A seabed mining contractor needs a remotely operated tracked drum miner to cut sulphide ore on the ocean floor. Smaller machines will have levelled the first benches. This one must then do the bulk cutting and pump the broken ore through a hose to a stockpile. A pilot works it from the support ship, by camera and sonar.

The ship lowers the miner on a single wire, and the pilot must be able to hold its heading on the way down. If power or the stop line fails, every working part must stop and stay where it is. Picks and motors must be replaceable on deck.

| Subject | Target or limit |
|---|---|
| Quantity | 1 a year |
| Price aim | €30 million, with no later machines to share tooling |
| Water depth | 1,600 m, IP68 |
| Mass in air | 350 t at most |
| Length and width on deck | 16 m and 4.8 m at most |
| Mean ground pressure, submerged | 300 kPa at most |
| Bench height | 3.5 m at least |
| Cutting below track level | 0.4 m at least |
| Lane | Wide enough for the miner to follow its own cut |
| Cutting load at the drum's rim | 280 kN |
| Cutting gear set down on one front corner | 540 kN |
| Travel | 0.1 m/s; cutting on a 10° ramp; turning on the spot |
| Ship's supply | 3 kV, six separate three-phase circuits of 160 A |
| Installed motor power | 2.2 MW |
| Ore passed to the hose | Lumps to 50 mm |
| Hose connection | DN300 PN16 flange |
| Hoist latch | Enters a 520 mm bore and locks beneath it; guide funnel on twelve M24 bolts, 830 mm circle |

The designer's answer:

**What the seabed asks**

At 1,600 m the sea presses with about 16 MPa. A sealed box with 100 mm plates over a 1,700 mm span would see 0.5 × 16 × (1,700/100)² = 2,300 MPa. The structure therefore floods. Motors and gear cases are filled with oil held slightly above sea pressure, and only the electronics sit in dry housings.

With a mass budget of 280 t, the steel weighs about 2.39 MN in water. Tracks 5.6 m between wheels with 800 mm shoes give 2.39 MN / 8.96 m² = 267 kPa. Shoes of 700 mm would give 305 kPa, over the limit.

**Cutting a lane the miner can enter**

| Choice | Alternative | Why it loses |
|---|---|---|
| Full-width drum on a lifting boom | Narrow drum on a slewing boom | 280 kN sideways, 6.8 m ahead of the tracks' middle, puts 1.90 MNm of yaw on them, and each lane takes several sweeps |
| Two drive webs inside the drum | Gear case at each drum end | The cases pass outside the picks, where the wall is still uncut |
| Two 600 kW motors | One of 1,200 kW | It would draw about 280 A from a 160 A circuit |
| Final drives at both track ends | One drive a side | It cannot turn the miner on the spot (below) |

The boom pivots 2.91 m above the floor and carries the drum 4.80 m ahead. It swings from 15° above level to 30° below. The drum's axis rises to 4.15 m, so the drum can bite into the top 0.33 m of a 3.5 m bench and mill down. At the bottom the picks reach 0.48 m under the tracks.

**Getting power into the drum**

Each motor lies beside the boom. Its flange has a 330 mm radius and the boom's side is 950 mm from the centre line, while the drum web is at 1,100 mm. A motor in line with the web would run into the boom. A 31/33 spur pair of module 6 moves it out by 192 mm and leaves 12 mm of clearance. A hexagonal quill, 70 mm across flats, runs through the web to a bought 36:1 bevel planetary reducer. It floats at both ends and passes torque only.

Motor torque is 600 kW / 155 rad/s = 3.87 kNm, which puts 3.87 / 0.093 = 42 kN on the teeth. The flanks must be ground after hardening, so the gears go out for that step.

The webs leave two uncut cores. Leaning edge picks narrow each to 186 mm, and seven fixed picks on each web's nose rip out the rest. The drum turns 162 picks, and 14 more are fixed.

**Force at each axis**

| Axis | Needed | Available, rated |
|---|---|---|
| Drum | 280 kN × 0.985 m = 276 kNm | 283 kNm; 550 peak |
| Boom | To lift the cutting gear: 540 kN at the grill's lip × 4.55 m = 2.5 MNm in water, about 2.8 in air | 3.8 MNm; two 280 mm rams, lever at least 1.25 m |
| Track, each side | 540 kN to turn and 120 to roll | 600 kNm / 0.669 m = 897 kN |
| Hood | 3.4 t × 9.81 × 1.03 m = 34 kNm in air | 46 kNm |
| Apron | 14 t (estimate) × 9.81 × 1.5 m = 206 kNm in air | 260 kNm |
| Augers | Depends on the ore; to be tested | 15 kNm |

The turning force takes a skid coefficient of 0.5: 0.5 × 2,390 × 5.6 / (4 × 3.1) = 540 kN. Rolling resistance, at a tenth of the weight, adds 120 kN a side. A single drive gives 449 kN rated and 538 at its peak. At 0.1 m/s the four drives need about 510 l/min, so there are two hydraulic units of 500 l/min, which also serve the augers.

**Landing on a ledge**

A grill under the drum takes the set-down load. Its tube is 270 mm across with a 60 mm wall. The corner load stands 1.145 m outside the hanger: 540 kN × 1.145 m / 1.75 × 10⁶ mm³ = 353 MPa. Twisting, on a lever of 0.76 m, raises this to about 410 MPa. S355 would yield, so the grill's frame is quenched and tempered 42CrMo4, with 650 MPa at yield.

**From broken ore to hose**

Two auger hands on one tube sweep the ore to a central mouth in the apron. Bars 25 mm thick at 75 mm pitch leave 50 mm gaps. Long slabs would pass these endwise, so five cross bars, notched into the upright ones, divide them into squares of 50 mm at most. Discs on the auger roll larger lumps away. The pump sits low in the hull, on a 300 mm bore line.

**Making one machine**

Patterns and press tools for single pieces would be charged to this one miner. Most of it is therefore cut plate, and standard machinery is bought. The shoes are the exception: 96 alike repay a pattern.

| Pieces | Material | Process and what it asks |
|---|---|---|
| Hull, boom, track frames, apron | S355 | Cut and welded; seats ground in line after welding and, but for the apron, stress relief |
| Gear cases | S355 | Welded; sealing faces ground last |
| Drum shells | S355 | Rolled half shells |
| Vanes, pick holders | Wear steel 450 HB | Cut flat; vanes are tilted quarter turns, so no helix is pressed |
| Track shoes | 42CrMo4 | Sand cast with 3° draft, tempered, clamping faces ground |
| Spur gears | 16MnCr5 | Hobbed, case-hardened, flanks ground outside |
| Joint pins | 42CrMo4 | Turned, or ground from bar for the boom's pivot; hard chromed |
| Fitted shims | Stainless 316 | Cut, ground to measure; they take up welding error |
| Pods | Stainless 316 | Sawn thick tube, ground sealing face |

A pod tube of 450 mm with a 50 mm wall bears 2 × 16 × 225² / (225² − 175²) = 81 MPa.

Motors, reducers, final drives, chains, rollers, cylinders, pump and hydraulic units are bought.

**Lines, stopping and heading**

The five large motors and the transformer each have one ship's circuit. Cables and hoses to the boom pass through cleats on the cheeks and hang in a bight beside the pivot. When the stop line opens, the motors stop, the valves centre, and track brakes and counterbalance valves close. Two thrusters on the rear frame are there to hold the heading.

**Assembly and service**

1. Weld the hull and tower; add the tracks, rear frame, pump and racks.
2. Pin on the boom, then the apron.
3. Try the gear sets on the boom, and grind the shims beside the centre drum to fit.
4. Bolt on the gear sets with the centre drum between them. Add tail bearings, tie bolts, motors and end drums.
5. Fit picks, grill and hood; lay the lines, fill and bleed.

A cross hole in each holder lets a wedge drive out a broken pick. The cutter motors draw off backwards, and the auger motors come out sideways behind bolted covers.

**Check against the brief**

| Target | Verdict |
|---|---|
| Mass | Met: 280 t budget, of 350 allowed. One estimate of the finished machine is 310 t; to be weighed |
| Length, width | Met: 14.4 m of 16 with the boom level; 4.32 m of 4.8 over the outriggers |
| Ground pressure | Not shown as a mean: 267 kPa at 280 t, but 295 of 300 at 310 t. Past 315 t, and so at the full 350 t, it would be missed, and the shoes must be wider. The mass has to be settled first. Uneven loading to be tested |
| Bench height | Met: the drum's axis rises to 4.15 m and its picks to 5.14 m |
| Below track level | Met while advancing, 0.48 m. From level ground the grill lands after 65 mm |
| Lane | Missed once the picks wear: with sharp picks the cut clears the drum's own cap bolts by 9 mm a side, and hood and skids by 14. Wear and steering errors use that up. The gauge picks must reach further out, by an allowance for both that has to be measured; this loads their holders harder. The outriggers are wider than the cut, but stand 4.22 m up |
| Cutting load | Open as a continuous load: 2 × 3.87 kNm × 33/31 × 36 = 297 kNm, less 4.6% lost in the gears, leaves 283 kNm, and 283 / 0.985 m = 287 kN. Reducers of 35:1 would give 279 kN. The peak is capped at 550 kNm. So small a margin hangs on the gears' losses, which may reach 7%, leaving 280 kN, and have to be measured; above that the reducers need a higher ratio. Strength missed by estimate: the worst gear-case bolt has 515 kN at peak, over its proof load of 490. The case needs more bolts there, or the torque limiter a lower peak |
| Set-down load | To be tested: tube 410 MPa, side plate an estimated 460, of 650 |
| Depth, IP68 | To be tested; suppliers must confirm the bought units |
| Supply, power | Met: 140 A at most; 2 × 600 + 500 + 2 × 250 kW = 2.2 MW |
| Travel speed | Met: 0.15 m/s |
| Ramp and turning | Drive force met: slope 415, rolling 239 and cutting 280 make 934 kN, of 1,795. Grip to be tested |
| Lumps | Met: the grate's openings are 50 mm at most both ways, so long slabs can't pass endwise as they would through open slots. Long splinters still pass; whether they jam pump or hose, and whether the squares clog, has to be tested |
| Hose, latch | Connections met: DN300 PN16 flange; 520 mm bore, with twelve M24 threads on 830 mm. The hoist path needs a proof lift |
| Heading | To be tested, once the thrusters' moment about the wire is worked out against current and wire twist |
| Stop and stay | Missed in part: tracks, boom, hood and apron are held, but drum, augers, pump and thrusters have no brake. Their seven motors need spring-applied brakes that open only with supply and stop line live, the augers' inside their tube, as the covers leave 10 mm; torque and added length have to be worked out. On deck these also keep the drum from rolling onto a hand at the picks, but only with the supply locked off and one cutter motor in place |
| Picks and motors replaced on deck | To be tested; picks, cutter motors, auger motors and thrusters have a way out. For the motors of pump, power units and track drives, one has to be worked out on the finished machine |
| Price | Not costed. Plate weldments, flat vanes and bought units serve it |

Other weak spots are the gear flanks, which depend on the outside grinding, and the open apron, which twists if driven down with one skid on a ledge; its stress there has to be worked out, and the rams' pressure limited to suit. The welded seats have only 0.35 mm a side to grind, so the welding jigs must hold 0.2 mm. The cast shoes have only 0.4 mm, which may not clean up every sole; if so, the pattern must add 3 mm, to be milled outside. Ore output depends on the rock and is untested.

**A drum that coasts, a lane that pinches and a bolt past its proof load**

The model that follows still lacks the changes asked for under lane, under cutting load and under stop and stay. All three hold up its release.

design.py (build123d, millimetres) builds the pieces and their assembly, and ends with product, the parts list, where each made piece names the folder of its shop programs. Part 1 of 5:

FILE: design.py
"""Seafloor a tracked drum miner for sulphide ore.

Sizes are in the machine's own axes: x aft from the middle of the tracks, y to the right, z up. STANCE turns it to face -y.
"""

import functools
import math
from collections import Counter, namedtuple

from build123d import *


STANCE = Rot(0, 0, 90)

# Threads and their clearance holes
M36, M36_CLEAR, M24, M24_CLEAR, M16, M16_CLEAR, M3, M3_CLEAR = 36, 39, 24, 25, 16, 17.5, 3, 3.2
PITCH = {M36: 4, M24: 3, M16: 2, M3: 0.5}
FLOOD_HOLE = [(0, 0, 20)]  # lets the sea into a closed section, which 160 bar would crush, and out again on deck
FACING = 0.5  # ground off a plate after welding, where it seals or seats; a boring mill would take 3, but the shop has none
LINING_STOCK = 0.35  # a side, in a seat that is ground after welding
SHIM = 10  # a fitted shim is ground to measure, and so takes up the 3 mm by which a weldment strays
# Loaded butt and T joints are bevelled by torch to a double V, preheated, and welded right through; they are drawn as filled
# Seats are flame-cut up to 5 mm under size, and broached round before welding, so that no torch mark stays. Plates that share an axis are then
# welded on a mandrel through those bores, and the two head plates on one strongback; such jigs hold them to 0.2. Hull, track frames, yokes, boom,
# gear cases and the grill's frame are stress-relieved at 595 C on their jigs, and only after that is wear steel welded on. Seats and faces are
# ground last, each axis in one holding. A maker with a boring bar would line-bore them instead

# Hull
HULL_Y, HULL_WALL, HULL_LOW, HULL_TOP = 1110, 150, 400, 1860
HULL_IN = HULL_Y - HULL_WALL
HULL_FRONT, HULL_SEAM, HULL_REAR, HULL_TAIL = -2480, 500, 3500, 3960
BULKHEAD, FLOOR, DECK, HATCH_Y = 150, 200, 100, 700
FLOOR_LENGTH = (HULL_REAR - HULL_FRONT - BULKHEAD) / 4
DECK_Z = HULL_TOP + DECK
BULKHEAD_X, HOSE_WAY, HIGH_PORT, LOW_PORT = (-1700, 155), (560, 1450), (480, 1600), (750, 900)

# Tower: the boom's cheeks and the lift structure
CHEEK_Y, CHEEK, CHEEK_TOP, TOWER_FRONT, TOWER_REAR, TOWER_TOP, UPPER_CHEEK = 1330, 200, 3400, -2150, 230, 4220, 150
TOWER_MID, TOWER_WALL_X, TOWER_ROOF_Z, TOWER_ROOF = (TOWER_FRONT + TOWER_REAR) / 2, -1360, 3800, 150
LIFT_BEAM, LIFT_EYE, LIFT_EYE_D, BEAM_DOUBLER = 150, (1560, 3970), 190, 25
LATCH_SOCKET, LATCH_RING = 300, 80
ROOF_BEAM_X = (TOWER_WALL_X, 2 * TOWER_MID - TOWER_WALL_X)
OUTRIGGER, OUTRIGGER_Y, OUTRIGGER_GAP = 100, 2160, 520
LASH_X = (-1280, -770, -260, 200)
GUARD, GUARD_WALL, GUARD_Y = 340, 16, 1740  # camera guards
GUARD_LOW = [(-1640, 3990), (-280, 3990)]
GUARD_HIGH, GUARD_LENGTH, GUARD_TILT, POST_AT, POST_TUBE = (-1740, TOWER_TOP + OUTRIGGER + 270), 320, 10, (40, -85), (120, 12)
LOW_TILT, LOW_LOOK, LAMP_Y = (5, 0), 45, 1610  # the low units look down: the front ones ahead, at cut and apron, the rear ones out to the side
STEP_Y, STEP_X, STEP_Z, STEP_TOP, STEP = 2100, (-2240, -850), (1200, 1940), 2400, 30

# Boom, in the cutter head's frame: origin on the drum's axis, x back along the motors
DRUM_AT, HEAD_TILT = (-6690, 3950), 6
HEAD = Pos(DRUM_AT[0], 0, DRUM_AT[1]) * Rot(0, HEAD_TILT, 0)
BOOM_PIVOT, BOOM_RANGE = (4770, -545), (-42.5, 2.5)  # 30 below level to 15 above
BOOM_Y, BOOM_WALL, BOOM_SKIN, BOOM_SEAM, DOUBLER = 950, 100, 100, 3300, 150
BOOM_IN = BOOM_Y - BOOM_WALL
HEAD_BACK, HEAD_PLATE = 1430, 100
HEAD_FACE = HEAD_BACK - HEAD_PLATE
CASE_FACE, MOTOR_FACE = HEAD_FACE + FACING, HEAD_BACK - FACING
BOOM_TOP = ((HEAD_BACK, 620), (5150, -140))
BOOM_BELLY = ((HEAD_BACK, -275), (BOOM_SEAM, -790), (5150, -850))
PIVOT_D, PIVOT_BUSH_D, PIVOT_BOSS, PIVOT_CAP = 299.5, 340, 40, 25  # the pin is ground from 300 bar
PIVOT_SEAT, PIVOT_BORE, PIVOT_LEAD, PIVOT_FLANGE, PIVOT_SHIM = PIVOT_D + 0.3, PIVOT_D + 0.5, 6, (330, 20), 12
NOSE_Z, NOSE_FRONT, NOSE_R, NOSE_SKIN, NOSE_LOW = 620, 1100, 150, 15, -100
DIAPHRAGM_X, BOOM_SKIN_END, SIDE_BOSSES = (2500, 4350), 4850, [(2020, -340), (3030, -540)]

# Pinned joints: pin, thickness of each lug, width of the eye between them
Clevis = namedtuple("Clevis", "d lug eye bolt")
BIG, MID, SMALL = Clevis(150, 60, 130, M24), Clevis(100, 50, 100, M24), Clevis(60, 30, 60, M16)
END_PLAY, PIN_PLAY, KEEPER, BUSH_D, BUSH_GRIP, EYE_SWING = 0.5, 0.3, 20, 120, 0.1, 8
ARM, HANGER = MID.eye - 2 * SHIM, 100  # a pair of welded arms enters its forks with a shim's thickness to spare on each side

# Cylinders: bore, rod, barrel, length to the gland's face, piston travel in and out from the pose
Ram = namedtuple("Ram", "bore rod barrel length travel clevis")
BOOM_RAM, BOOM_RAM_Y, BOOM_RAM_FOOT, BOOM_RAM_EYE = Ram(280, 180, 330, 1660, (-1130, 80), BIG), 820, (-2680, 1480), (1650, -520)
APRON_RAM, APRON_RAM_FOOT, APRON_RAM_EYE = Ram(160, 90, 190, 720, (-40, 170), MID), (-2640, 1190), (-3730, 1250)
HOOD_RAM, HOOD_RAM_FOOT, HOOD_RAM_EYE = Ram(125, 70, 150, 1080, (-110, 10), SMALL), (2750, 520), (-5420, 4900)

# Drum and its drive
SHELL_R, SHELL, WEB_Y, WEB_SKIN, WEB_NECK, WEB_CORE, WEB_GAP = 700, 60, 1100, 50, 25, 100, 15
WEB_HALF = WEB_CORE / 2 + WEB_NECK + WEB_SKIN
CENTRE_END, END_START, END_RING_Y, END_RING, END_RING_R = WEB_Y - WEB_HALF - WEB_GAP, WEB_Y + WEB_HALF + WEB_GAP, 1940, 80, 770
COVER_Y, COVER, BAND, CAP = END_RING_Y + END_RING, 25, 15, 30
VANE, VANE_R, VANE_TILT, VANE_ARC, VANE_STEP = 50, 850, 8, 88, 145
VANE_START, VANE_COUNT = {"centre": 235, "end": 1495}, {"centre": 4, "end": 3}
PICK_R, PICK_ATTACK, PICK_NOSE, PICK_SHANK, HOLDER, KNOCK_OUT = 985, 45, 150, 38, 100, 25
# Lacing: on every cutting line the picks are evenly spaced round the drum. Fixed picks on each web's nose rip the 186 mm core before it.
PICK_LINES, PICK_LEAD = {"centre": range(52, 730, 52), "end": range(1500, 1810, 50)}, 104  # each scroll of picks leads or trails the vane
GAUGE_PICKS, GAUGE_LEANS, EDGE_PICKS, EDGE_LEANS, EDGE_INSET = 15, (42, 12, -17), 12, (42, 9, -21), 100
GAUGE_START, EDGE_START = 36, {"centre": 80, "end": 42}  # clear of the vanes and the scrolls
BREAKER_ANGLES = {-1: range(184, 263, 26), 1: range(116, 169, 26)}  # below and above the nose, all pointing ahead; the floor lies between 233 and 276
# 600 kW at 1,480 rpm puts 42 kN on the teeth. With shock, dynamic and face factors the flanks bear 1,320 MPa of 1,500, the roots 470 of 860.
# That needs flanks ground and crowned to ISO 1328 grade 6 after hardening; as quenched they would bear 1,600 to 1,850. The pair goes out to a
# gear grinder for it, and as the shop has none its routes hob the teeth to size
MODULE, PINION_TEETH, WHEEL_TEETH, GEAR_WIDTH, BACKLASH, REDUCER_RATIO = 6, 31, 33, 150, 0.3, 36
HOB_TIP = 0.2 * MODULE
MOTOR_Y, MOTOR_D, MOTOR_LENGTH, MOTOR_FLANGE, MOTOR_SHAFT, MOTOR_PILOT = WEB_Y + MODULE * (PINION_TEETH + WHEEL_TEETH) / 2, 540, 1620, 50, 90, 200
CASE_Y, CASE_Z, CASE_WALL, CASE_RING, CASE_WING, CASE_GUARD = (840, 1630), (-600, 560), 100, 150 - FACING, 40, 15
CASE_SHOULDER = ((CASE_Y[1], 180), (1290, CASE_Z[1]))
CASE_SHIM, CASE_SEAL, MOTOR_SEAL, CORD, DOWEL = 6, 500, 550, 8, 20
CASE_FRONT = CASE_FACE - CASE_SHIM - CASE_RING - CASE_WALL
RING_X, CASE_MID, GEAR_ROOM = CASE_FRONT + CASE_WALL + CASE_RING / 2, (WEB_Y + MOTOR_Y) / 2, 135
GEAR_X, PORT_BOSS, PORT_BOSS_D = RING_X + CASE_SHIM / 2, 30 - FACING, 70
QUILL_AF, QUILL_PLAY, QUILL_START, QUILL_WAY = 70, 0.2, 330, 100
BEARING_BORE, BEARING_D, BEARING_WIDTH, BEARING_SHOULDER, JOURNAL_GRIP = 120, 215, 58, 138, 0.04
TAIL_BORE, TAIL_D, TAIL_WIDTH, TAIL_SHOULDER = 110, 150, 40, 120
BEARING_SEAT, TAIL_SEAT, PILOT_SEAT = BEARING_D + 0.03, TAIL_D + 0.03, MOTOR_PILOT + 0.1  # slip fits: the load on the outer rings stands still
RELIEF, PICK_GRIP = 4, 0.1
PLUG_HOLE = BEARING_SEAT - 2 * LINING_STOCK  # the bearing's seat as it is broached
PLUG = (PLUG_HOLE - 0.2, 190, 90, CASE_WALL - BEARING_WIDTH)  # outside, relief, bore, length
COLLAR_RING = (TAIL_D - 0.3, 138, 50, MOTOR_FACE - CASE_FACE - TAIL_WIDTH - END_PLAY)
REDUCER_D, HUB_IN, HUB_OUT, HUB_SQUARE, HUB_CORNER, SQUARE_PLAY, DRUM_DISC, TIE_LENGTH = 1000, 505, 555, 420, 40, 0.4, 100, 1320
REDUCER_SEAT, REDUCER_FACE, REDUCER_FLANGE = REDUCER_D + 0.2, WEB_HALF - FACING, 42
CENTRE_DISC, CENTRE_FACE = DRUM_DISC - FACING, WEB_Y - HUB_IN - SHIM

# Hood and grill
HOOD_AT, HOOD_R, HOOD_IN, HOOD_ARC, HOOD_SKIN, HOOD_Y, HOOD_END = (-6670, 4190), 1210, 950, (13, 112), 20, 2100, 30
HOOD_HEEL, HOOD_NOSE = 240, 380  # the flats that close its edges
HOOD_COURSE = 2 * (HOOD_Y - HOOD_END) / 3
HOOD_HINGE, HOOD_ARM_Y, HOOD_RANGE = (1330, 790), 730, (0, 20)
GRILL_Y, GRILL_TUBE, GRILL_TUBE_D, GRILL_TIP, GRILL_BAR_PITCH = 1850, (-5790, 2770), 270, (-6640, 2800), 180
GRILL_HANGER_Y, GRILL_RIB_Y, GRILL_PINS, GRILL_EYE = 625, 1170, [(940, -720), (1300, -820)], 150

# Apron
AUGER_AT, AUGER_R, AUGER_TUBE, AUGER_WALL, AUGER_PITCH, FLIGHT = (-4350, 700), 300, 300, 25, 480, 25
TROUGH_AT, TROUGH_R, TROUGH, TROUGH_ARC, MOUTH_Y = (-4290, 790), 450, 40, (-95, 75), 460
MOUTH_RISE, MOUTH_DEPTH, MOUTH_WALL, STUB, STUB_DROP, GRATE = 20, 640, 30, 150, 280, 60  # the suction box, from the trough's axis
VISOR, VISOR_SLOPE, LIP, SPADE_LAND, SPADE_BEVEL = 260, 220, 400, 5, 30
VISOR_BRACKETS, VISOR_SCREWS = (600, 1250, 1860), (65, 130, 195)
APRON_Y, APRON_END, APRON_SPACER, APRON_COVER = 1900, 50, 100, 30
APRON_PIVOT, APRON_ARM_Y, APRON_RANGE = (-2800, 760), 500, (-20, 3)
SKID, SKID_TOE, TOE_RISE = ((-3930, 290), (-4870, 370)), 210, 40
AUGER_PILOT, AUGER_SQUARE, AUGER_CORNER, AUGER_SHOULDER, AUGER_HUB = 260, 120, 10, 310, 50
AUGER_SEAT, AUGER_PLAY = AUGER_PILOT + 0.2, 1  # the play lets each square rock a degree
AUGER_HOSE_WAY, HOUSING_SLOTS, HOUSING_BOSS_Z = (55, 110), (-4210, -4670), 480  # the hoses' slot: its slope and width
LUMP, DISC_R, DISC_PAIRS = 50, 250, 6
DISC_PITCH, FLIGHT_START, PADDLE = LUMP + FLIGHT, 720, 200
GRATE_ROWS, GRATE_NOTCH = [z - FLIGHT / 2 for z in range(DISC_PITCH, TROUGH_R - MOUTH_WALL, DISC_PITCH)], FLIGHT + 1  # the cross bars' heights over the chute

# Slurry line, DN300 with PN16 flanges
PIPE_D, PIPE_WALL, PIPE_FLANGE, PIPE_Z, PIPE_START, PUMP_X, PUMP_TOP, OUTLET_Z, PUMP_RAIL = 320, 10, 30, 1100, -1900, 1450, 1850, 4200, 60
OUTLET_X, GASKET, GASKET_GAP = PUMP_X + 400, 3, 2.5
FLANGE_BACK = GASKET_GAP + PIPE_FLANGE

# Tracks
WHEEL_X, TRACK_Y, SPROCKET_TEETH, SPROCKET_R, CHAIN_PITCH, LINKS = 2800, 1550, 13, 698, 320, 48
LINK_OUT, LINK_IN, LINK_GAP, LINK_WIDTH, CHAIN_BUSH = 85, 65, 120, 90, 100
SHOE_WIDTH, SHOE_LENGTH, SHOE, GROUSER = 800, 300, 60, 52
SHOE_LAND, SHOE_LAND_D, SHOE_LAND_SLOPE = SHOE + 4, 76, 60  # the seats of the bolts' heads
SHOE_STOCK = 0.4  # all that the grinder takes; a mill long enough for the shoe would take 3
PITCH_R = CHAIN_PITCH / 2 / math.sin(math.pi / SPROCKET_TEETH)
WHEEL_Z = PITCH_R + LINK_OUT + SHOE + GROUSER
FRAME_Y, FRAME_WALL, FRAME_LOW, FRAME_SOLE, FRAME_TOP, FRAME_OUT, FRAME_END, FRAME_X = 1270, 100, 550, 100, 1130, 1960, 2120, 2080
ROLLERS, ROLLER_PITCH, ROLLER_R, CARRIER_X, CARRIER_SEAT = 10, 445, 130, 1370, 100
ROLLER_Z = WHEEL_Z - PITCH_R + LINK_IN + ROLLER_R
COLLAR = FRAME_LOW - ROLLER_Z
CARRIER_Z = FRAME_TOP + CARRIER_SEAT + COLLAR
ROLLER_X = [(k - (ROLLERS - 1) / 2) * ROLLER_PITCH for k in range(ROLLERS)]
GUARD_FOOT, GUARD_FACE, PAD_X, PAD_Z = 130, 1955, 1200, 840
FRAME_WEB, SPIGOT_D, SPIGOT_SEAT, SPIGOT_LENGTH, SPIGOT_LEAD = 80, 200, 200.6, 200, 5
SPINDLE_PILOT, HUB_PILOT, PILOT_PLAY = 520, 740, 0.2
YOKE_R, YOKE, YOKE_TAIL, YOKE_NECK, YOKE_BLEND, YOKE_PLAY = 525, 200, 1300, 2200, 150, 3
YOKE_TRAVEL, YOKE_Y = (-35, 25), FRAME_Y + YOKE_PLAY  # recoil and take-up
ADJUSTER_BORE, ADJUSTER_ROD, ADJUSTER_D, ADJUSTER_X, ADJUSTER_Y = 200, 110, 250, ROLLER_X[-4] + FRAME_WEB / 2, 1400
GREASE_PORT, ADJUSTER_SCREWS, ADJUSTER_RISE = 80, (180, 300), FRAME_TOP - FRAME_SOLE - PAD_Z

# Racks
RACK_X, RACK_Y, RACK_POST, RACK_WALL = (560, 3760), (920, 1820), 2480, 30
RACK_LOW, RACK_FLOOR, RACK_SHELF, RACK_TOP, SHELF = 2360, 2390, 3195, 3825, 40
RACK_MID, BEARER_X, BEARER_TOP, BEARER_Y = sum(RACK_Y) / 2, (1050, 2250, 3450), 2260, 1900
CAGE_X, CAGE_TOP, CAGE_BAR = (2580, 3590), 4760, 70
STAND, STAND_X, STAND_TOP = 40, (640, 1610), 5560
STAND_Y = RACK_Y[0] + 60
SADDLE_X, SADDLE_Z, FEED_D, FEED_Y = (1700, RACK_POST, 3100), (2445, 3735), 70, (RACK_Y[1] + 55, RACK_Y[1] + 130)

# Rear frame and electronics pods
REAR_X, REAR_Y, REAR_LOW, REAR_TOP, REAR_PLATE, KEEL, KEEL_Y = (HULL_TAIL, 6360), 1600, 960, 1560, 50, 100, 1010
POST_X, POST_WIDTH, POST_DEPTH, POST_TOP, TAIL_POST_X, TAIL_POST_TOP, RAIL_Z = 5080, 280, 240, 4320, 6240, 3880, 3770
THRUSTER_Z, THRUSTER_Y = 4290, REAR_Y - POST_DEPTH / 2
POD_X, POD_Y, POD_Z, POD_D, POD_WALL, POD_LENGTH, POD_CAP, POD_BAY, CRADLE = (4450, 5700), 1310, 2110, 450, 50, 960, 100, 620, 25
POD_SEAL, POD_CORD = 362, 5.3
BOARD_SIZE, BOARD, SPACER, CARRIER = (240, 100), 2.4, 10, 20
BOARD_HOLES = [(x, y) for x in (-115, 0, 115) for y in (-45, 45)]
TERMINAL_ROW, SUPPLY_X, STOP_X, DATA_X, VALVES = 43, -106, -92, -52, 5
COIL_X, TRANSDUCER_X = [start + 15 * k for start in (-76, 12) for k in range(VALVES)], [22 + 19 * k for k in range(4)]
SENSOR = "24 V DC, 4-20 mA"  # supply and signal of every sensor on a board's inputs
# Each pod's connectors, all keyed differently: the place in the cap, and the terminals (x, row) that its leads go to
POD_PLUGS = {"trunk": ((-75, -75), [(SUPPLY_X, -1), (STOP_X, -1), (DATA_X, 1)]), "valves": ((75, -75), [(x, -1) for x in COIL_X]),
             "ram": ((-90, 75), [(TRANSDUCER_X[0], 1)]), "drive": ((0, 90), [(TRANSDUCER_X[1], 1)]), "sensors": ((90, 75), [(x, 1) for x in TRANSDUCER_X[2:]])}


def polar(r, angle, centre=(0, 0)):
    return centre[0] + r * math.cos(math.radians(angle)), centre[1] + r * math.sin(math.radians(angle))


def circle_of(count, d, start=0, centre=(0, 0)):
    return [polar(d / 2, start + 360 * k / count, centre) for k in range(count)]


def corners(width, height, centre=(0, 0)):
    return [(centre[0] + i * width / 2, centre[1] + j * height / 2) for i in (-1, 1) for j in (-1, 1)]


def rect(x0, x1, y0, y1, r=0):
    return [(x0, y0, r), (x1, y0, r), (x1, y1, r), (x0, y1, r)]


def sized(points, d):
    return [(x, y, d) for x, y in points]


def on_line(line, x):
    (x0, y0), (x1, y1) = line
    return x, y0 + (y1 - y0) * (x - x0) / (x1 - x0)


def heading(a, b):
    return math.degrees(math.atan2(b[1] - a[1], b[0] - a[0]))


def world(point):
    """A point of the head's side view, in the machine's side view."""
    place = (HEAD * Pos(point[0], 0, point[1])).position
    return place.X, place.Z


# Hole patterns, each shared by the pieces that it joins
PAD_BOLTS = [(x, -180) for x in range(-300, 301, 100)] + [(x, 210) for x in (-300, 0, 300)]  # the ground's push opens the lower edge
SPINDLE_BOLTS, SPROCKET_BOLTS = circle_of(20, 630, 9), circle_of(16, 830)
ROLLER_SCREWS = corners(176, 550, (0, 55))
SHOE_BOLTS = corners(190, LINK_GAP + LINK_WIDTH)
PIVOT_BOLTS, PIN_BOLTS, PIPE_BOLTS, FUNNEL_BOLTS = circle_of(12, 470), circle_of(4, 180, 45), circle_of(12, 410, 15), circle_of(12, 830, 15)
PUMP_BOLTS = corners(1500, 760, (2350, 0))
CASE_BOLTS = [(y, z) for y in (1020, 1190, 1360, 1530) for z in (-510, -400)] + [(1020, 390), (1170, 390), (1320, 390), (1020, 490), (1170, 490)]
CASE_BOLTS += [(1020, -290), (1105, -345)]  # the cut pulls hardest at the boom's lower corner
CASE_DOWELS = [(1440, 325), (1105, -455)]
LAND_PINS, LAND_PIN = [(0, -190), (0, 190)], 30
MOTOR_BOLTS, REDUCER_BOLTS, HUB_BOLTS, TIE_BOLTS = circle_of(12, 604, 15), circle_of(20, 1085, 9), circle_of(12, 720, 15), circle_of(6, 200)
COVER_BOLTS, BAND_BOLTS = ([polar(r, a + turn) for turn in (0, 180) for a in (34, 54, 132)] for r in (680, 370))
CAP_BOLTS = circle_of(4, 490)
AUGER_BOLTS = circle_of(8, 330, 22.5)
APRON_BOLTS = [(x, z) for x in (-3980, -4035) for z in range(380, 840, 88)] + [(-4270, 985), (-4295, 925), (-4385, 1010), (-4420, 950), (-4400, 385)]
STEP_BOLTS = [(x, STEP_TOP + 70) for x in (-1750, -1480, -1210, -940)]
RACK_BOLTS = [(x, y) for x in BEARER_X for y in (RACK_Y[0] + 60, RACK_Y[1] - 100)]
REAR_BOLTS = [(hand * y, z) for z, row in ((1440, (300, 480, 660, 840)), (1110, (300, 840))) for y in row for hand in (-1, 1)]
POD_BOLTS, CRADLE_BOLTS, PLUG_HOLES = circle_of(8, 410, 22.5), circle_of(4, 410), [place for place, _ in POD_PLUGS.values()]
CLAMP_SCREWS, CLEAT_ROWS, CLEAT_LAYERS, HOSE_D = [(0, -130), (0, 130)], (-70, 0, 70), (32, 88), 35
ROOF_BOLTS = [(x, y) for x in (STAND_X[0] + 50, STAND_X[1] - 50) for y in (-STAND_Y, STAND_Y)]
CLAMP_AT, BOOM_CLAMP = [(-520, 3240), (-1560, 3240)], (3420, -60)
PIVOT = world(BOOM_PIVOT)

# Bought equipment: where each stands (x, y; on the stand x, z), and its fixing holes about that point
Fitting = namedtuple("Fitting", "at holes bolt")
POWER_UNIT = Fitting([(2100, RACK_MID)], corners(1400, 700), M24)
COMPENSATOR = Fitting([(2980, RACK_MID), (2170, RACK_MID + 60)], corners(560, 560), M16)
RETURN_FILTER = Fitting([(1830, 1600), (2180, 1600)], [(-130, 0), (130, 0)], M16)
VALVE_PACK = Fitting([(1130, RACK_MID + 60), (3085, 1210)], corners(760, 320), M16)
ACCUMULATOR = Fitting([(3085, 1600)], [(-250, -150), (250, -150)], M16)
PRESSURE_FILTER = Fitting([(1380, 5130), (890, 5130)], [(-130, 0), (130, 0)], M16)
SEAL_COMPENSATOR = Fitting([(1820, 4950)], [(-150, 0), (150, 0)], M16)
TRANSFORMER, TRANSFORMER_TANK = Fitting([(5740, 0)], corners(600, 640), M24), (340, 250)
MULTIPLEXER = Fitting([(5960, 620), (5960, -620)], corners(240, 240), M16)
TERMINATION_BOX = Fitting([(4470, 0)], corners(600, 1500), M24)
JUNCTION_BOX = Fitting([(4450, 1330), (4450, -1330)], [(-380, 100), (380, 100), (-380, -100), (380, -100)], M16)
UMBILICAL_PLUG = Fitting([(TOWER_MID + 750, 0)], corners(320, 320), M16)
ANODE = Fitting([(x, 990) for x in (665, 1650, 2850)] + [(x, 800) for x in (1650, 2850)], [(-240, 0), (240, 0)], M16)
TRACK_ANODE = ANODE._replace(at=[(x, 1620) for x in (-1800, -330, 330, 1800)])
TAIL_ANODE = ANODE._replace(at=[(5700, y) for y in (1220, 1450)])
BOOM_ANODE = ANODE._replace(at=[(330, y) for y in (-250, 250)])
VALVE_PORTS = [VALVE_PACK.at[0][0] + 80 * k - 280 for k in range(8)]
THRUSTER_BOLTS, CAMERA_BOLTS, CAMERA_THREADS = corners(120, 330), [(-100, 0), (100, 0)], corners(170, 170)
HOOD_BOLTS = CAMERA_THREADS[::2]  # the outer pair, which a driver reaches past the outrigger


def fixings(fitting, *which):
    return [(x + dx, y + dy) for k, (x, y) in enumerate(fitting.at) if k in which or not which for dx, dy in fitting.holes]


# Finishes, materials, and the ways from which pieces are fitted (y counts outward on either side)
WHITE, GREEN, GREY, BLACK, STEEL = "#ece8dc paint", "#12897f paint", "#7d8082 paint", "#17181a paint", "zinc steel"
RUBBER, BLUE = "black rubber", "#232f86 plastic"
S355, ALLOY, WEAR, STAINLESS = "structural steel S355", "alloy steel 42CrMo4", "wear steel 450 HB", "stainless steel 316"
UP, DOWN, OUT, IN, FORE, AFT = (0, 0, 1), (0, 0, -1), (0, 1, 0), (0, -1, 0), (-1, 0, 0), (1, 0, 0)
HEAD_AFT = (math.cos(math.radians(HEAD_TILT)), 0, -math.sin(math.radians(HEAD_TILT)))
HEAD_FORE, HEAD_UP = tuple(-v for v in HEAD_AFT), (-HEAD_AFT[2], 0, HEAD_AFT[0])
OWN_X, OWN_Y, OWN_Z, OWN_BACK = "x", "y", "z", "-z"  # along the piece's own axes

Record = namedtuple("Record", "entry unit way travel then body joins mate")
PIECES = {}


def piece(unit="", way=UP, weld="", finish=WHITE, material=S355, *, press="", body=None, mate=None, travel=None, then=(), **entry):
    """Records a piece: its sub-assembly, the way it is fitted (then: further moves out), and what it is welded to or pressed into."""

    def record(make):
        folder = make.__name__.removeprefix("make_")
        name = folder.replace("_", " ").capitalize()
        source = {"material": material} if "bought" in entry else {"folder": folder, "material": material}
        joins = [(other, how) for how, others in (("weld", weld), ("press", press)) for other in others.split(", ") if other]
        PIECES[name] = Record({**source, "finish": finish, **entry}, unit, way, travel, then, body, joins, mate)

        @functools.cache
        @functools.wraps(make)
        def labelled():
            part = make()
            part.label = name
            return part

        return labelled

    return record


def bolt(size, length, unit="", body=None, standard="ISO4017", clear=5, then=(), finish=STEEL, material="bolt steel 23MnB4"):
    """Records a bought screw, fitted along its own axis. All are grade 8.8 or A4-80, under 350 HV: harder ones crack by the anodes' hydrogen."""
    source = dict(bought=f"{standard} M{size}x{length}")
    if size > M24:
        source = dict(bought=f"hexagon bolt M{size} x {length}, grade 8.8", threads=male(size, length))
    return piece(unit, OWN_Z, finish=finish, material=material, body=body, travel=length + clear, then=then, **source)


def threads(places, d, depth):
    """A bought unit's tapped holes, each running down its place's -z."""
    return [{"male": False, "d": d, "pitch": PITCH[d], "from": list(p.position), "to": list((p * Pos(0, 0, -depth)).position)} for p in places]


def male(d, length, place=Pos()):
    return [{**thread, "male": True} for thread in threads([place], d, length)]


def facing(origin, z, x):
    return Plane(origin, x, z).location


def spots(points, z=0, flip=False):
    return [Location((x, y, z), (180 * flip, 0, 0)) for x, y in points]


def square(width, r=0):
    return rect(-width / 2, width / 2, -width / 2, width / 2, r)


def face_of(points):
    """A polygon; a third number rounds that corner."""
    with BuildSketch() as sketch:
        Polygon(*[p[:2] for p in points], align=None)
        for x, y, *radius in points:
            if radius and radius[0]:
                fillet(sketch.vertices().sort_by_distance((x, y, 0))[0], radius[0])
    face = sketch.face()
    return face if face.normal_at().Z > 0 else -face


def tap_blind(places, d, depth):
    """Blind threads in the piece being built, with the tap drill's run-out and point."""
    core, floor = (d - PITCH[d]) / 2, depth + 2 * PITCH[d]
    point = floor + core / math.tan(math.radians(59))
    cutter = turned([(0, 0), (d / 2, 0), (d / 2, -depth), (core, -depth), (core, -floor), (0, -point)])
    add([p * cutter for p in places], mode=Mode.SUBTRACT)


def drill_blind(places, d, depth):
    """Blind holes in the piece being built, with the drill's point."""
    cutter = turned([(0, 0), (d / 2, 0), (d / 2, -depth), (0, -depth - d / 2 / math.tan(math.radians(59)))])
    add([p * cutter for p in places], mode=Mode.SUBTRACT)


def sink(places, d, depth):
    """Flat-bottomed holes in the piece being built."""
    with Locations(*places):
        Cylinder(d / 2, depth, align=(Align.CENTER, Align.CENTER, Align.MAX), mode=Mode.SUBTRACT)


def plate(outline, thick, holes=(), windows=(), discs=(), blind=()):
    """A cut plate about z = 0: a polygon and discs (x, y, d), less windows, holes (x, y, d) and blind threads."""
    with BuildPart() as part:
        with BuildSketch():
            if outline:
                add(face_of(outline))
            for x, y, d in discs:
                with Locations((x, y)):
                    Circle(d / 2)
            for window in windows:
                add(face_of(window), mode=Mode.SUBTRACT)
            for d in sorted({hole[2] for hole in holes}):
                with Locations(*[hole[:2] for hole in holes if hole[2] == d]):
                    Circle(d / 2, mode=Mode.SUBTRACT)
        extrude(amount=thick / 2, both=True)
        if blind:
            tap_blind(*blind)
    return part.part


def disc(d, thick, holes=(), windows=()):
    return plate(None, thick, holes, windows, [(0, 0, d)])


def lug(eye, r, bore, foot, thick, holes=(), blind=()):
    """An eye of radius r whose flanks run to the ends of the foot, which passes it anticlockwise."""

    def tangent(point, hand):
        return polar(r, heading(eye, point) + hand * math.degrees(math.acos(r / math.dist(eye, point[:2]))), eye)

    return plate([tangent(foot[0], -1), *foot, tangent(foot[-1], 1)], thick, [(*eye, bore), *holes], discs=[(*eye, 2 * r)], blind=blind)


def flat(length, width, thick, holes=(), centre=(0, 0)):
    """A sawn flat along x; its holes are given in the same axes as its centre."""
    return plate(rect(-length / 2, length / 2, -width / 2, width / 2), thick, [(x - centre[0], y - centre[1], d) for x, y, d in holes])


def hollow(length, width, height, wall, holes=()):
    """A sawn box section along x, with holes through its lower wall."""
    with BuildPart() as part:
        with BuildSketch(Plane.YZ):
            RectangleRounded(width, height, 1.5 * wall)
            RectangleRounded(width - 2 * wall, height - 2 * wall, 0.5 * wall, mode=Mode.SUBTRACT)
        extrude(amount=length / 2, both=True)
        for x, y, d in holes:
            sink([Pos(x, y, wall - height / 2)], d, wall)
    return part.part


def tube(d, wall, length):
    return disc(d, length, [(0, 0, d - 2 * wall)])


def rolled(r, thick, angle, width, legs=None):
    """A plate rolled about z to the inside radius r, from +x anticlockwise, with or without a flat leg at each end."""
    with BuildPart() as part:
        with BuildSketch(Plane.XZ):
            with Locations((r + thick / 2, 0)):
                Rectangle(thick, width)
        revolve(axis=Axis.Z, revolution_arc=angle)
        if legs:
            with BuildSketch():
                add(face_of(rect(r, r + thick, -legs[0], 0)))
                add(Rot(0, 0, angle) * face_of(rect(r, r + thick, 0, legs[1])))
            extrude(amount=width / 2, both=True)
    return part.part


def turned(profile):
    """A body of revolution about z through (r, z) corners."""
    with BuildPart() as part:
        with BuildSketch(Plane.XZ):
            add(face_of(profile))
        revolve(axis=Axis.Z)
    return part.part


def stepped(*steps):
    """A solid round body through (diameter, from z, to z) steps."""
    profile = [p for d, low, high in steps for p in ((d / 2, low), (d / 2, high))]
    return turned([(0, steps[0][1]), *profile, (0, steps[-1][2])])


def stop_ring(d, relief, bore, length):
    """Bears on a bearing's outer ring, at z = 0, and is relieved over its inner ring."""
    return turned([(relief / 2, 0), (d / 2 - 1, 0), (d / 2, 1), (d / 2, length - 1), (d / 2 - 1, length), (bore / 2, length), (bore / 2, RELIEF), (relief / 2, RELIEF)])


def block(x0, x1, y0, y1, z0, z1, r=0):
    """A box in the piece being built, its upright edges rounded by r."""
    extrude(Pos(0, 0, z0) * face_of(rect(x0, x1, y0, y1, r)), z1 - z0)


@functools.cache
def screw_body(d, length, socket):
    """ISO 4017 hexagon bolt or ISO 4762 socket screw."""
    across, head, cap, key = {M36: (55, 22.5, 54, 27), M24: (36, 15, 36, 19), M16: (24, 10, 24, 14), M3: (5.5, 2, 5.5, 2.5)}[d]
    with BuildPart() as part:
        Cylinder(d / 2, length, align=(Align.CENTER, Align.CENTER, Align.MAX))
        with BuildSketch():
            Circle(cap / 2) if socket else RegularPolygon(across / 2, 6, major_radius=False)
        extrude(amount=d if socket else head)
        if socket:
            with BuildSketch(Plane.XY.offset(d)):
                RegularPolygon(key / 2, 6, major_radius=False)
            extrude(amount=-d / 2, mode=Mode.SUBTRACT)
    return part.part


def screw(d, length, socket=False):
    return Part(screw_body(d, length, socket).wrapped)


def o_ring(bore, cord):
    with BuildPart() as part:
        Torus((bore + cord) / 2, cord / 2)
    return part.part


def gear_teeth(teeth):
    """The outline of a hobbed spur gear, 20 degrees, with a tooth on +x."""
    r, pressure, step, depth = MODULE * teeth / 2, math.radians(20), 360 / teeth, 1.25 * MODULE - HOB_TIP
    corner = (math.pi * MODULE / 2 + BACKLASH) / 2 - depth * math.tan(pressure) - HOB_TIP / math.cos(pressure)

    def involute(radius):
        roll = math.acos(r * math.cos(pressure) / radius)
        return radius, math.degrees((math.pi * MODULE / 2 - BACKLASH) / 2 / r + math.tan(pressure) - pressure - math.tan(roll) + roll)

    def blend(angle):
        run = depth / math.tan(math.radians(angle))
        y, x = polar(HOB_TIP, -angle, (run, r - depth))
        return math.hypot(x, y), step / 2 - heading((0, 0), (x, y)) + math.degrees((run - corner) / r)

    flank = [blend(a) for a in (90, 60, 40, 27, 20)] + [involute(r + k * MODULE) for k in (-0.5, 0, 0.5, 1)]
    with BuildSketch() as sketch:
        with BuildLine():
            for k in range(teeth):
                rise, fall = ([polar(v, k * step + hand * a) for v, a in flank] for hand in (-1, 1))
                for points in (rise, fall):
                    for n in range(0, len(flank) - 1, 2):
                        ThreePointArc(*points[n:n + 3])
                Line(rise[-1], fall[-1])
                Line(fall[0], polar(flank[0][0], (k + 1) * step - flank[0][1]))
        make_face()
    return sketch.face()


def slanted_fin(r, tip, arc, tilt, thick):
    """A flat vane about +x that stands on a tube of radius r when it is tilted about x."""
    stretch, shift = 1 / math.cos(math.radians(tilt)), thick / 2 * math.tan(math.radians(tilt))
    with BuildPart() as part:
        with BuildSketch():
            Ellipse(tip, tip * stretch)
            with Locations((0, shift), (0, -shift)):
                Ellipse(r, r * stretch, mode=Mode.SUBTRACT)
            add(face_of([(0, 0), *[polar(2 * tip, a) for a in (-arc / 2, 0, arc / 2)]]), mode=Mode.INTERSECT)
        extrude(amount=thick / 2, both=True)
    return part.part


def chain_pins():
    """The chain's pins, a pitch apart, anticlockwise round wheels and carrier rollers; on a wheel the links are chords."""
    low, high, crest = WHEEL_Z - PITCH_R, WHEEL_Z + PITCH_R, (CARRIER_X + 330, CARRIER_Z + ROLLER_R + LINK_IN)
    with BuildLine() as path:
        Line((0, low), (WHEEL_X, low))
        ThreePointArc((WHEEL_X, low), (WHEEL_X + PITCH_R, WHEEL_Z), (WHEEL_X, high))
        Polyline((WHEEL_X, high), crest, (-crest[0], crest[1]), (-WHEEL_X, high))
        ThreePointArc((-WHEEL_X, high), (-WHEEL_X - PITCH_R, WHEEL_Z), (-WHEEL_X, low))
        Line((-WHEEL_X, low), (0, low))
    legs, pins = [(edge, edge.length if edge.geom_type == GeomType.LINE else SPROCKET_TEETH * CHAIN_PITCH / 2) for edge in path.edges()], []
    for k in range(LINKS):
        run = k * sum(length for _, length in legs) / LINKS
        for edge, length in legs:
            if run <= length:
                pins.append(tuple(edge.position_at(run / length))[:2])
                break
            run -= length
    return pins


CHAIN_PINS = chain_pins()
CHAIN_LINKS = list(zip(CHAIN_PINS, CHAIN_PINS[1:] + CHAIN_PINS[:1]))
SHOE_SEATS = [Plane((*polar(LINK_OUT, heading(a, b) - 90, ((a[0] + b[0]) / 2, (a[1] + b[1]) / 2)), 0), (*polar(1, heading(a, b)), 0),
                    (*polar(1, heading(a, b) - 90), 0)).location for a, b in CHAIN_LINKS]
SHOE_THREADS = [seat * p for seat in SHOE_SEATS for p in spots(SHOE_BOLTS)]


# ---------------------------------------------------------------- hull
REAR_DECK_AT = ((HULL_TAIL + TOWER_REAR + LIFT_BEAM) / 2, (HULL_Y + HATCH_Y) / 2)
PAD_HOLES = [(PAD_X + x, PAD_Z + z) for x, z in PAD_BOLTS]
PIPE_HOLE = (0, PIPE_Z, PIPE_D + 0.2)


def ports(point, d):
    return [(-point[0], point[1], d), (*point, d)]


@piece(weld="Hull floor")
def make_hull_floor():
    return plate(rect(0, FLOOR_LENGTH, -HULL_IN, HULL_IN), FLOOR, [(FLOOR_LENGTH / 4, 0, 300)])  # with a drain


@piece(way=OUT, weld="Hull floor")
def make_hull_front_side():
    return plate(rect(HULL_FRONT, HULL_SEAM, HULL_LOW, HULL_TOP), HULL_WALL, [(-PAD_X, PAD_Z, SPIGOT_SEAT), *[(-x, z, M36_CLEAR) for x, z in PAD_HOLES]])


@piece(way=OUT, weld="Hull floor, Hull front side")
def make_hull_rear_side():
    flood_holes = [(x, 1660, 200) for x in (900, 1700, 2500, 3200)]
    return plate(rect(HULL_SEAM, HULL_REAR - 100, HULL_LOW, HULL_TOP), HULL_WALL, [(PAD_X, PAD_Z, SPIGOT_SEAT), *sized(PAD_HOLES, M36_CLEAR), *flood_holes, (WHEEL_X, WHEEL_Z, 280)])


@piece(way=OUT, weld="Hull rear side")
def make_hull_tail_side():
    return plate([(HULL_REAR - 100, HULL_LOW), (HULL_REAR, HULL_LOW), (HULL_TAIL, REAR_LOW), (HULL_TAIL, HULL_TOP), (HULL_REAR - 100, HULL_TOP)], HULL_WALL)


@piece(weld="Hull floor, Hull front side")
def make_front_bulkhead():
    return plate(rect(-HULL_IN, HULL_IN, HULL_LOW, HULL_TOP), BULKHEAD, ports(HIGH_PORT, 220) + ports(LOW_PORT, 190), [rect(-190, 190, 720, 1290, 150)])


@piece(weld="Hull floor, Hull front side")
def make_middle_bulkhead():
    return plate(rect(-HULL_IN, HULL_IN, HULL_LOW + FLOOR, HULL_TOP), BULKHEAD, [PIPE_HOLE, *ports(HOSE_WAY, 440)])


@piece(weld="Hull tail side")
def make_rear_bulkhead():
    return plate(rect(-HULL_IN, HULL_IN, REAR_LOW, HULL_TOP), BULKHEAD, sized(REAR_BOLTS, M36_CLEAR))


TAIL_RUN = ((HULL_REAR, HULL_LOW), (HULL_TAIL, REAR_LOW))


@piece(way=(0.77, 0, -0.63), weld="Hull tail side", travel=300)
def make_hull_tail_floor():
    return flat(2 * HULL_IN, 450, DECK)

@piece(weld="Hull floor")
def make_pump_rail():
    return flat(1800, 160, PUMP_RAIL, [(x, 0, M24) for x, y in PUMP_BOLTS if y > 0], (2350, 0))


@piece(way=FORE, weld="Middle bulkhead", travel=4200)
def make_suction_pipe():
    return tube(PIPE_D, PIPE_WALL, PUMP_X - FLANGE_BACK - PIPE_START)


@piece(weld="Suction pipe")
def make_suction_flange():  # EN 1092 DN300 PN16
    return disc(460, PIPE_FLANGE, [(0, 0, PIPE_D - 2 * PIPE_WALL), *sized(PIPE_BOLTS, M24_CLEAR)])


@piece(weld="Hull front side, Front deck")
def make_front_deck():
    return plate(rect(HULL_FRONT, TOWER_REAR + LIFT_BEAM, 0, CHEEK_Y), DECK, windows=[rect(-1150, -100, 300, 850, 150), rect(-2270, -1820, 120, 720, 150)])  # manholes


@piece(weld="Hull rear side, Front deck")
def make_rear_deck():
    return flat(HULL_TAIL - TOWER_REAR - LIFT_BEAM, HULL_Y - HATCH_Y, DECK, sized(fixings(ANODE), M16), REAR_DECK_AT)


@piece(way=FORE, weld="Front bulkhead")
def make_ram_foot_lug():
    return lug(BOOM_RAM_FOOT, 165, BIG.d, [(HULL_FRONT, 1290), (HULL_FRONT, 1830)], BIG.lug)


@piece(way=FORE, weld="Front bulkhead")
def make_apron_lug():
    outline = [(HULL_FRONT, 540), (HULL_FRONT, 1295), (-2745, 1295, 100), (-2745, 1050), (-2920, 860, 80), (-2920, 640, 100)]
    return plate(outline, MID.lug, sized([APRON_PIVOT, APRON_RAM_FOOT], MID.d))


# ---------------------------------------------------------------- tower and lift structure
CLAMP_THREADS = [(x + dx, z + dz) for x, z in CLAMP_AT for dx, dz in CLAMP_SCREWS]


@piece(weld="Front deck")
def make_cheek():
    outline = [(TOWER_REAR, DECK_Z), (TOWER_REAR, CHEEK_TOP), (TOWER_FRONT, CHEEK_TOP), (-2340, 3100, 200), (-2340, 2720, 200), (-2100, 2560), (-2100, 2460), (-2400, 2200), (-2400, DECK_Z)]
    return plate(outline, CHEEK, [(*PIVOT, PIVOT_SEAT), *sized(STEP_BOLTS + CLAMP_THREADS, M24)], [rect(-640, -390, 2560, 3020, 110)])


@piece(weld="Front deck, Cheek")
def make_tower_wall():
    inside = CHEEK_Y - CHEEK
    windows = [rect(-660, 660, 2950, 3280, 60), rect(-1010, -790, 3020, 3280, 50), rect(790, 1010, 3020, 3280, 50), rect(-600, 600, 2150, 2700, 200)]
    return plate(rect(-inside, inside, DECK_Z, CHEEK_TOP), BULKHEAD, windows=windows)


@piece(way=OUT, weld="Cheek")
def make_pivot_boss():  # its square window keeps the pin's flange from turning
    return disc(660, PIVOT_BOSS, sized(PIVOT_BOLTS, M24), [square(PIVOT_FLANGE[0] + 3, 80)])


@piece(way=OUT, weld="Cheek")
def make_lashing_lug():
    return lug((1740, 2710), 150, 110, [(CHEEK_Y, 3060), (CHEEK_Y, 2560)], 60)


@piece(way=OUT, weld="Cheek")
def make_cheek_step():
    return hollow(900, 150, 200, 12)


@piece(way=FORE, weld="Cheek, Front deck")
def make_nose_bracket():
    return plate([(-2400, DECK_Z), (-2400, 2200), (-2940, 2040), (-2940, 1830), (HULL_FRONT - 10, 1830), (HULL_FRONT - 10, DECK_Z)], 60, [(-2820, 1940, 90)])


@piece(weld="Cheek")
def make_upper_cheek():
    window = [(TOWER_MID - 220, 3620, 60), (TOWER_MID + 220, 3620, 60), (TOWER_MID + 200, 4100, 100), (TOWER_MID - 200, 4100, 100)]
    return plate(rect(TOWER_FRONT, TOWER_REAR, CHEEK_TOP, TOWER_TOP), UPPER_CHEEK, windows=[window])


@piece(weld="Upper cheek, Tower wall")
def make_roof_beam():  # carries the latch's pull out to the cheeks
    inside = CHEEK_Y - UPPER_CHEEK
    return plate(rect(-inside, inside, CHEEK_TOP, TOWER_ROOF_Z - TOWER_ROOF), LIFT_BEAM)


@piece(weld="Upper cheek, Roof beam, Tower roof")
def make_tower_roof():
    inside = CHEEK_Y - UPPER_CHEEK
    plug = [(x - TOWER_MID, y, M16) for x, y in fixings(UMBILICAL_PLUG)]
    return plate(rect(0, TOWER_REAR - TOWER_MID, -inside, inside), TOWER_ROOF, [(0, 0, 600), (750, -750, 380), (750, 750, 380), *plug])


@piece(weld="Tower roof")
def make_latch_socket():  # takes the hoist wire's latch
    return tube(750, 60, LATCH_SOCKET)


@piece(weld="Latch socket")
def make_latch_ring():  # the latch's dogs lock under it, and the guide funnel is bolted on it for a dive
    return disc(900, LATCH_RING, [(0, 0, 520), *sized(FUNNEL_BOLTS, M24)])


@piece(way=OUT, weld="Upper cheek, Tower roof, Lift beam", travel=1900)
def make_lift_beam():
    outline = [(0, 3570), (CHEEK_Y, 3570), (1760, 3820, 150), (1760, TOWER_TOP, 160), (1000, TOWER_TOP, 100), (700, 3800, 100), (0, 3800)]
    return plate(outline, LIFT_BEAM, [(*LIFT_EYE, LIFT_EYE_D), *[(y, z, M16_CLEAR) for y in (150, 450, 750) for z in (3640, 3720)]])


@piece(way=OUT, weld="Lift beam")
def make_beam_doubler():  # a fishtail, which leads the eye's pull into the beam
    outline = [(1320, 3600), (1730, 3840, 130), (1730, TOWER_TOP - 30, 140), (1030, TOWER_TOP - 30, 60), (900, 4020, 30), (1150, 3880, 50), (930, 3690, 30), (940, 3600, 20)]
    return plate(outline, BEAM_DOUBLER, [(*LIFT_EYE, LIFT_EYE_D)])


@piece(way=OWN_Z, weld="Lift beam, Beam doubler", travel=100)
def make_eye_boss():
    return disc(360, 50, [(0, 0, LIFT_EYE_D)])


@piece(way=OUT, weld="Upper cheek")
def make_outrigger_gusset():
    return plate([(CHEEK_Y, 3520), (1450, 3560), (2060, 4120), (2060, TOWER_TOP), (CHEEK_Y, TOWER_TOP)], 50)


@piece(weld="Upper cheek, Outrigger gusset")
def make_outrigger():  # leads the umbilical clear of the tracks
    half = [(960, CHEEK_Y - UPPER_CHEEK), (960, 1640, 100), (480, 1830, 300), (250, OUTRIGGER_Y, 220)]
    return plate(half + [(-x, *rest) for x, *rest in half[::-1]], OUTRIGGER, [(0, 1940, 220), (-560, 1480, 200), (560, 1480, 200)])


@piece(way=OUT, weld="Upper cheek")
def make_camera_arm():
    return hollow(GUARD_Y - GUARD / 2 - CHEEK_Y, 150, 150, 16, FLOOD_HOLE)


POST_HEIGHT = GUARD_HIGH[1] - GUARD / 2 / math.cos(math.radians(GUARD_TILT)) + POST_AT[0] * math.tan(math.radians(GUARD_TILT)) - TOWER_TOP - OUTRIGGER


@piece(weld="Outrigger")
def make_camera_post():  # mitred, so that the high unit looks down on the drum
    with BuildPart() as part:
        add(Pos(0, 0, POST_HEIGHT) * tube(*POST_TUBE, 2 * POST_HEIGHT))
        split(bisect_by=Plane(Pos(0, 0, POST_HEIGHT) * Rot(0, -GUARD_TILT, 0)), keep=Keep.BOTTOM)
    return part.part


@piece(way=UP, weld="Camera post", travel=300)
def make_camera_guard():
    return hollow(GUARD_LENGTH, GUARD, GUARD, GUARD_WALL, sized(CAMERA_BOLTS, M16_CLEAR))


@piece(way=OUT, weld="Camera arm", travel=300)
def make_camera_hood():  # a channel, fitted with its open side down
    with BuildPart() as part:
        with BuildSketch(Plane.YZ):
            add(face_of(rect(-GUARD / 2, GUARD / 2, 0, GUARD)))
            add(face_of(rect(GUARD_WALL - GUARD / 2, GUARD / 2 - GUARD_WALL, GUARD_WALL, GUARD)), mode=Mode.SUBTRACT)
        extrude(amount=GUARD_LENGTH / 2, both=True)
        sink(spots(HOOD_BOLTS, GUARD_WALL), M16_CLEAR, GUARD_WALL)
    return part.part


@piece(weld="Lift beam")
def make_lamp_frame():
    return plate([(1090, TOWER_TOP), (LAMP_Y - 60, TOWER_TOP), (LAMP_Y, 4330), (LAMP_Y, 4600), (880, 4600), (880, 4300)], 40, windows=[rect(960, LAMP_Y - 80, 4340, 4520, 40)])


@piece(weld="Lamp frame, Camera guard")
def make_lamp_roof():
    slots = [rect(-2120, -2020, y, y + 160, 30) for y in (940, 1150, 1360)]
    return plate([(-2245, 880), (-1900, 880), (-1600, GUARD_Y - GUARD / 2), (-1960, GUARD_Y - GUARD / 2), (-1960, LAMP_Y), (-2245, LAMP_Y)], 25, windows=slots)


@piece(way=OWN_X, finish="black plastic", material="aluminium 6061-T6", travel=295, bought="subsea camera, LED lamp and imaging sonar on one base, 24 V 90 W, 3000 m", grams=14000, threads=threads(spots(CAMERA_BOLTS, flip=True), M16, 30))
def make_camera():  # its lenses face -x
    with BuildPart() as part:
        block(-130, 130, -110, 110, 0, 50, 15)
        with Locations((0, -55, 100), (0, 55, 100)):
            Cylinder(54, 260, rotation=(0, 90, 0))
        with Locations((0, 0, 195)):
            Cylinder(65, 220, rotation=(0, 90, 0))
        sink(spots(CAMERA_BOLTS, flip=True), M16, 30)
    return part.part


LOW_LENSES = [Pos(-70, y, 285) * Rot(0, -LOW_LOOK, 0) for y in (-95, 0, 95)]  # z is the line of sight


@piece(way=OWN_Z, finish="black plastic", material="aluminium 6061-T6", travel=400, bought="subsea camera, LED lamp and profiling sonar abreast on a 45 degree bracket, 24 V 90 W, 3000 m", grams=14000,
       threads=threads(spots(CAMERA_THREADS, flip=True), M16, 30))
def make_low_camera():  # hangs by its base, so z is down
    with BuildPart() as part:
        block(-110, 110, -110, 110, 0, 40, 15)
        block(-20, 60, -110, 110, 40, 190)
        add([lens * stepped((80, -190, -30), (90, -30, 0)) for lens in LOW_LENSES])
        sink(LOW_LENSES, 66, 4)
        sink(spots(CAMERA_THREADS, flip=True), M16, 30)
    return part.part


@bolt(M16, 40)
def make_camera_bolt():
    return screw(M16, 40)


@piece(way=OUT, finish="white plastic", material="PP", body="{host}", bought="six-way cable cleat for 45 mm cables", grams=1500)
def make_cable_cleat():
    with BuildPart() as part:
        block(-40, 40, -155, 155, 0, 120, 10)
        sink(spots(CLAMP_SCREWS, 120), M24_CLEAR, 120)
        with Locations(*[(0, y, z) for y in CLEAT_ROWS for z in CLEAT_LAYERS]):
            Cylinder(24, 80, rotation=(0, 90, 0), mode=Mode.SUBTRACT)
    return part.part


@bolt(M24, 150, body="{host}")
def make_cleat_bolt():
    return screw(M24, 150)


@piece(weld="Rear deck")
def make_rack_bearer():
    return hollow(BEARER_Y - HATCH_Y, 200, BEARER_TOP - DECK_Z, 20)


@piece(way=OUT, weld="Rack bearer")
def make_rack_fender():
    return hollow(2600, 100, 160, 10)


@piece(weld="Rack bearer")
def make_rack_rail():
    return flat(RACK_Y[1] - RACK_Y[0], 150, RACK_LOW - BEARER_TOP, [(y, 0, M24) for x, y in RACK_BOLTS[:2]], (RACK_MID, 0))


STEP_SLOPE = ((CHEEK_Y + STEP, STEP_TOP), (STEP_Y - STEP, STEP_Z[1]))


@piece("{} step guard", OUT)
def make_step_flange():
    return plate(rect(-1820, STEP_X[1], STEP_TOP - 30, STEP_TOP + 130), STEP, sized(STEP_BOLTS, M24_CLEAR))


@piece("{} step guard", OUT, "Step flange")
def make_step_slope():
    return plate([(-1820, 0), (STEP_X[1], 0), (STEP_X[1], math.dist(*STEP_SLOPE)), (STEP_X[0], math.dist(*STEP_SLOPE))], STEP)


@piece("{} step guard", OUT, "Step slope")
def make_step_face():
    return plate(rect(*STEP_X, *STEP_Z), STEP)


@piece("{} step guard", UP, "Step slope")
def make_step_eye():
    return lug((0, 65), 50, 45, [(-90, 0), (90, 0)], 25)


@bolt(M24, 70)
def make_step_bolt():
    return screw(M24, 70)


# ---------------------------------------------------------------- slurry pump
PUMP_THREADS = [Pos(PUMP_X, 0, PIPE_Z) * Rot(0, -90, 0) * p for p in spots(PIPE_BOLTS)] + [Pos(OUTLET_X, 0, PUMP_TOP) * p for p in spots(PIPE_BOLTS)]


@piece(finish=GREEN, material="cast iron", travel=1500, bought="DN300 dredge pump with oil-filled 500 kW 3 kV motor", grams=3.8e6, threads=threads(PUMP_THREADS, M24, 40))
def make_pump_casing():
    foot = HULL_LOW + FLOOR + PUMP_RAIL
    with BuildPart() as part:
        add(Pos(PUMP_X, 0, PIPE_Z) * Rot(0, 90, 0) * stepped((460, 0, 50), (360, 50, 220), (940, 220, 580), (560, 580, 760), (680, 760, 1950), (500, 1950, 2010)))
        add(Pos(OUTLET_X, 0, PUMP_TOP) * stepped((350, -400, -50), (460, -50, 0)))
        for x in sorted({x for x, _ in PUMP_BOLTS}):
            block(x - 70, x + 70, -450, 450, foot, foot + 50)
            block(x + 40, x + 70, -200, 200, foot, PIPE_Z - 150)
        add(Pos(PUMP_X, 0, PIPE_Z) * Rot(0, 90, 0) * stepped((300, 0, 270), (820, 270, 530), (142, 530, 850), (404, 850, 1850)), mode=Mode.SUBTRACT)
        sink([Pos(OUTLET_X, 0, PUMP_TOP)], 300, 450)
        sink(spots(PUMP_BOLTS, foot + 50), M24_CLEAR, 50)
        sink(PUMP_THREADS, M24, 40)
    return part.part


@piece(finish=STEEL, material="cast iron", body="pump", mate="Pump casing", bought="DN300 dredge pump with oil-filled 500 kW 3 kV motor", grams=1.2e6)
def make_pump_impeller():
    with BuildPart() as part:
        add(stepped((760, 480, 528), (141, 528, 852), (400, 852, 1848)))
        with Locations((0, 0, 385)), PolarLocations(260, 4):
            Box(230, 40, 190, rotation=(0, 0, 35))
    return part.part


@bolt(M24, 100)
def make_pump_bolt():
    return screw(M24, 100)


@piece(finish=RUBBER, material="rubber NBR", bought="full-face flange gasket EN 1514-1, DN300 PN16, 3 mm", grams=350)
def make_flange_gasket():
    return disc(460, GASKET, [(0, 0, 324), *sized(PIPE_BOLTS, 26)])


@bolt(M24, 60, clear=25, then=[(0, 250, 0)])
def make_flange_bolt():
    return screw(M24, 60)


@piece("outlet")
def make_outlet_pipe():
    return tube(PIPE_D, PIPE_WALL, OUTLET_Z - PIPE_FLANGE - PUMP_TOP - FLANGE_BACK)


@piece("outlet", FORE, "Outlet pipe")
def make_outlet_flange():  # EN 1092 DN300 PN16; the upper one takes the hose to the stockpile
    return disc(460, PIPE_FLANGE, [(0, 0, PIPE_D - 2 * PIPE_WALL), *sized(PIPE_BOLTS, M24_CLEAR)])


# ---------------------------------------------------------------- tracks
TRACK, TRACK_FRAME, TRACK_YOKE, FINAL_DRIVE = "{} track", "{} track/{} track frame", "{} track/{} {end} slide", "{} track/{} {end} slide/{} {end} drive"
ITS_YOKE, ITS_WHEEL, ITS_SEAT = "{side} {end} yoke", "{side} {end} wheel", "its seat"
FRAME_ROOM, WEB_HOLE = (FRAME_LOW + FRAME_SOLE, FRAME_TOP - FRAME_SOLE), (FRAME_OUT - 220, PAD_Z, 160)
YOKE_EDGES = (FRAME_ROOM[0] + YOKE_PLAY, FRAME_ROOM[1] - YOKE_PLAY)


@piece(TRACK_FRAME, UP, "Frame sole")
def make_frame_sole():  # in halves, to suit the cutting table
    holes = [(x + dx, TRACK_Y + dy, M24) for x in ROLLER_X if x > 0 for dx, dy in ROLLER_SCREWS]
    recoil_notch = rect(FRAME_X - 10, FRAME_END + 50, TRACK_Y - 65, TRACK_Y + 65, 20)
    return plate(rect(0, FRAME_END, FRAME_Y, FRAME_OUT), FRAME_SOLE, holes, [recoil_notch])


@piece(TRACK_FRAME, IN, "Frame sole, Frame back")
def make_frame_back():  # notched for the drive plate's tail; in halves, to suit the cutting table
    (low, high), notch = FRAME_ROOM, YOKE_TAIL + YOKE_TRAVEL[0] - 15
    return plate([(0, FRAME_LOW), (FRAME_END, FRAME_LOW), (FRAME_END, low), (notch, low, 20), (notch, high, 20), (FRAME_X, high), (FRAME_X, FRAME_TOP), (0, FRAME_TOP)], FRAME_WALL)


@piece(TRACK_FRAME, IN, "Frame back")
def make_frame_pad():  # lies against the hull, closes the notch in the frame's back, and is the yoke's inner guide
    return plate(rect(-350, FRAME_X - PAD_X, -280, 280, 40), FRAME_Y - FRAME_WALL - HULL_Y, [(0, 0, SPIGOT_D), *sized(PAD_BOLTS, M36)])


@piece(TRACK_FRAME, IN, "Frame pad")
def make_frame_spigot():  # takes the machine's weight and the track's pull off the pad's bolts
    r = SPIGOT_D / 2
    return turned([(0, 0), (r - SPIGOT_LEAD, 0), (r, SPIGOT_LEAD), (r, SPIGOT_LENGTH - 1), (r - 1, SPIGOT_LENGTH), (0, SPIGOT_LENGTH)])


@piece(TRACK_FRAME, UP, "Frame sole, Frame back")
def make_frame_web():  # the adjuster's abutment
    return plate(rect(FRAME_Y, FRAME_OUT, *FRAME_ROOM), FRAME_WEB, [WEB_HOLE])


@piece(TRACK_FRAME, UP, "Frame sole")
def make_yoke_web():  # guides the yoke on bare, greased faces, and lets the adjuster pass
    return plate(rect(YOKE_Y + YOKE + YOKE_PLAY, FRAME_OUT, *FRAME_ROOM), FRAME_WEB, [WEB_HOLE, (ADJUSTER_Y, PAD_Z, ADJUSTER_D + 10)])
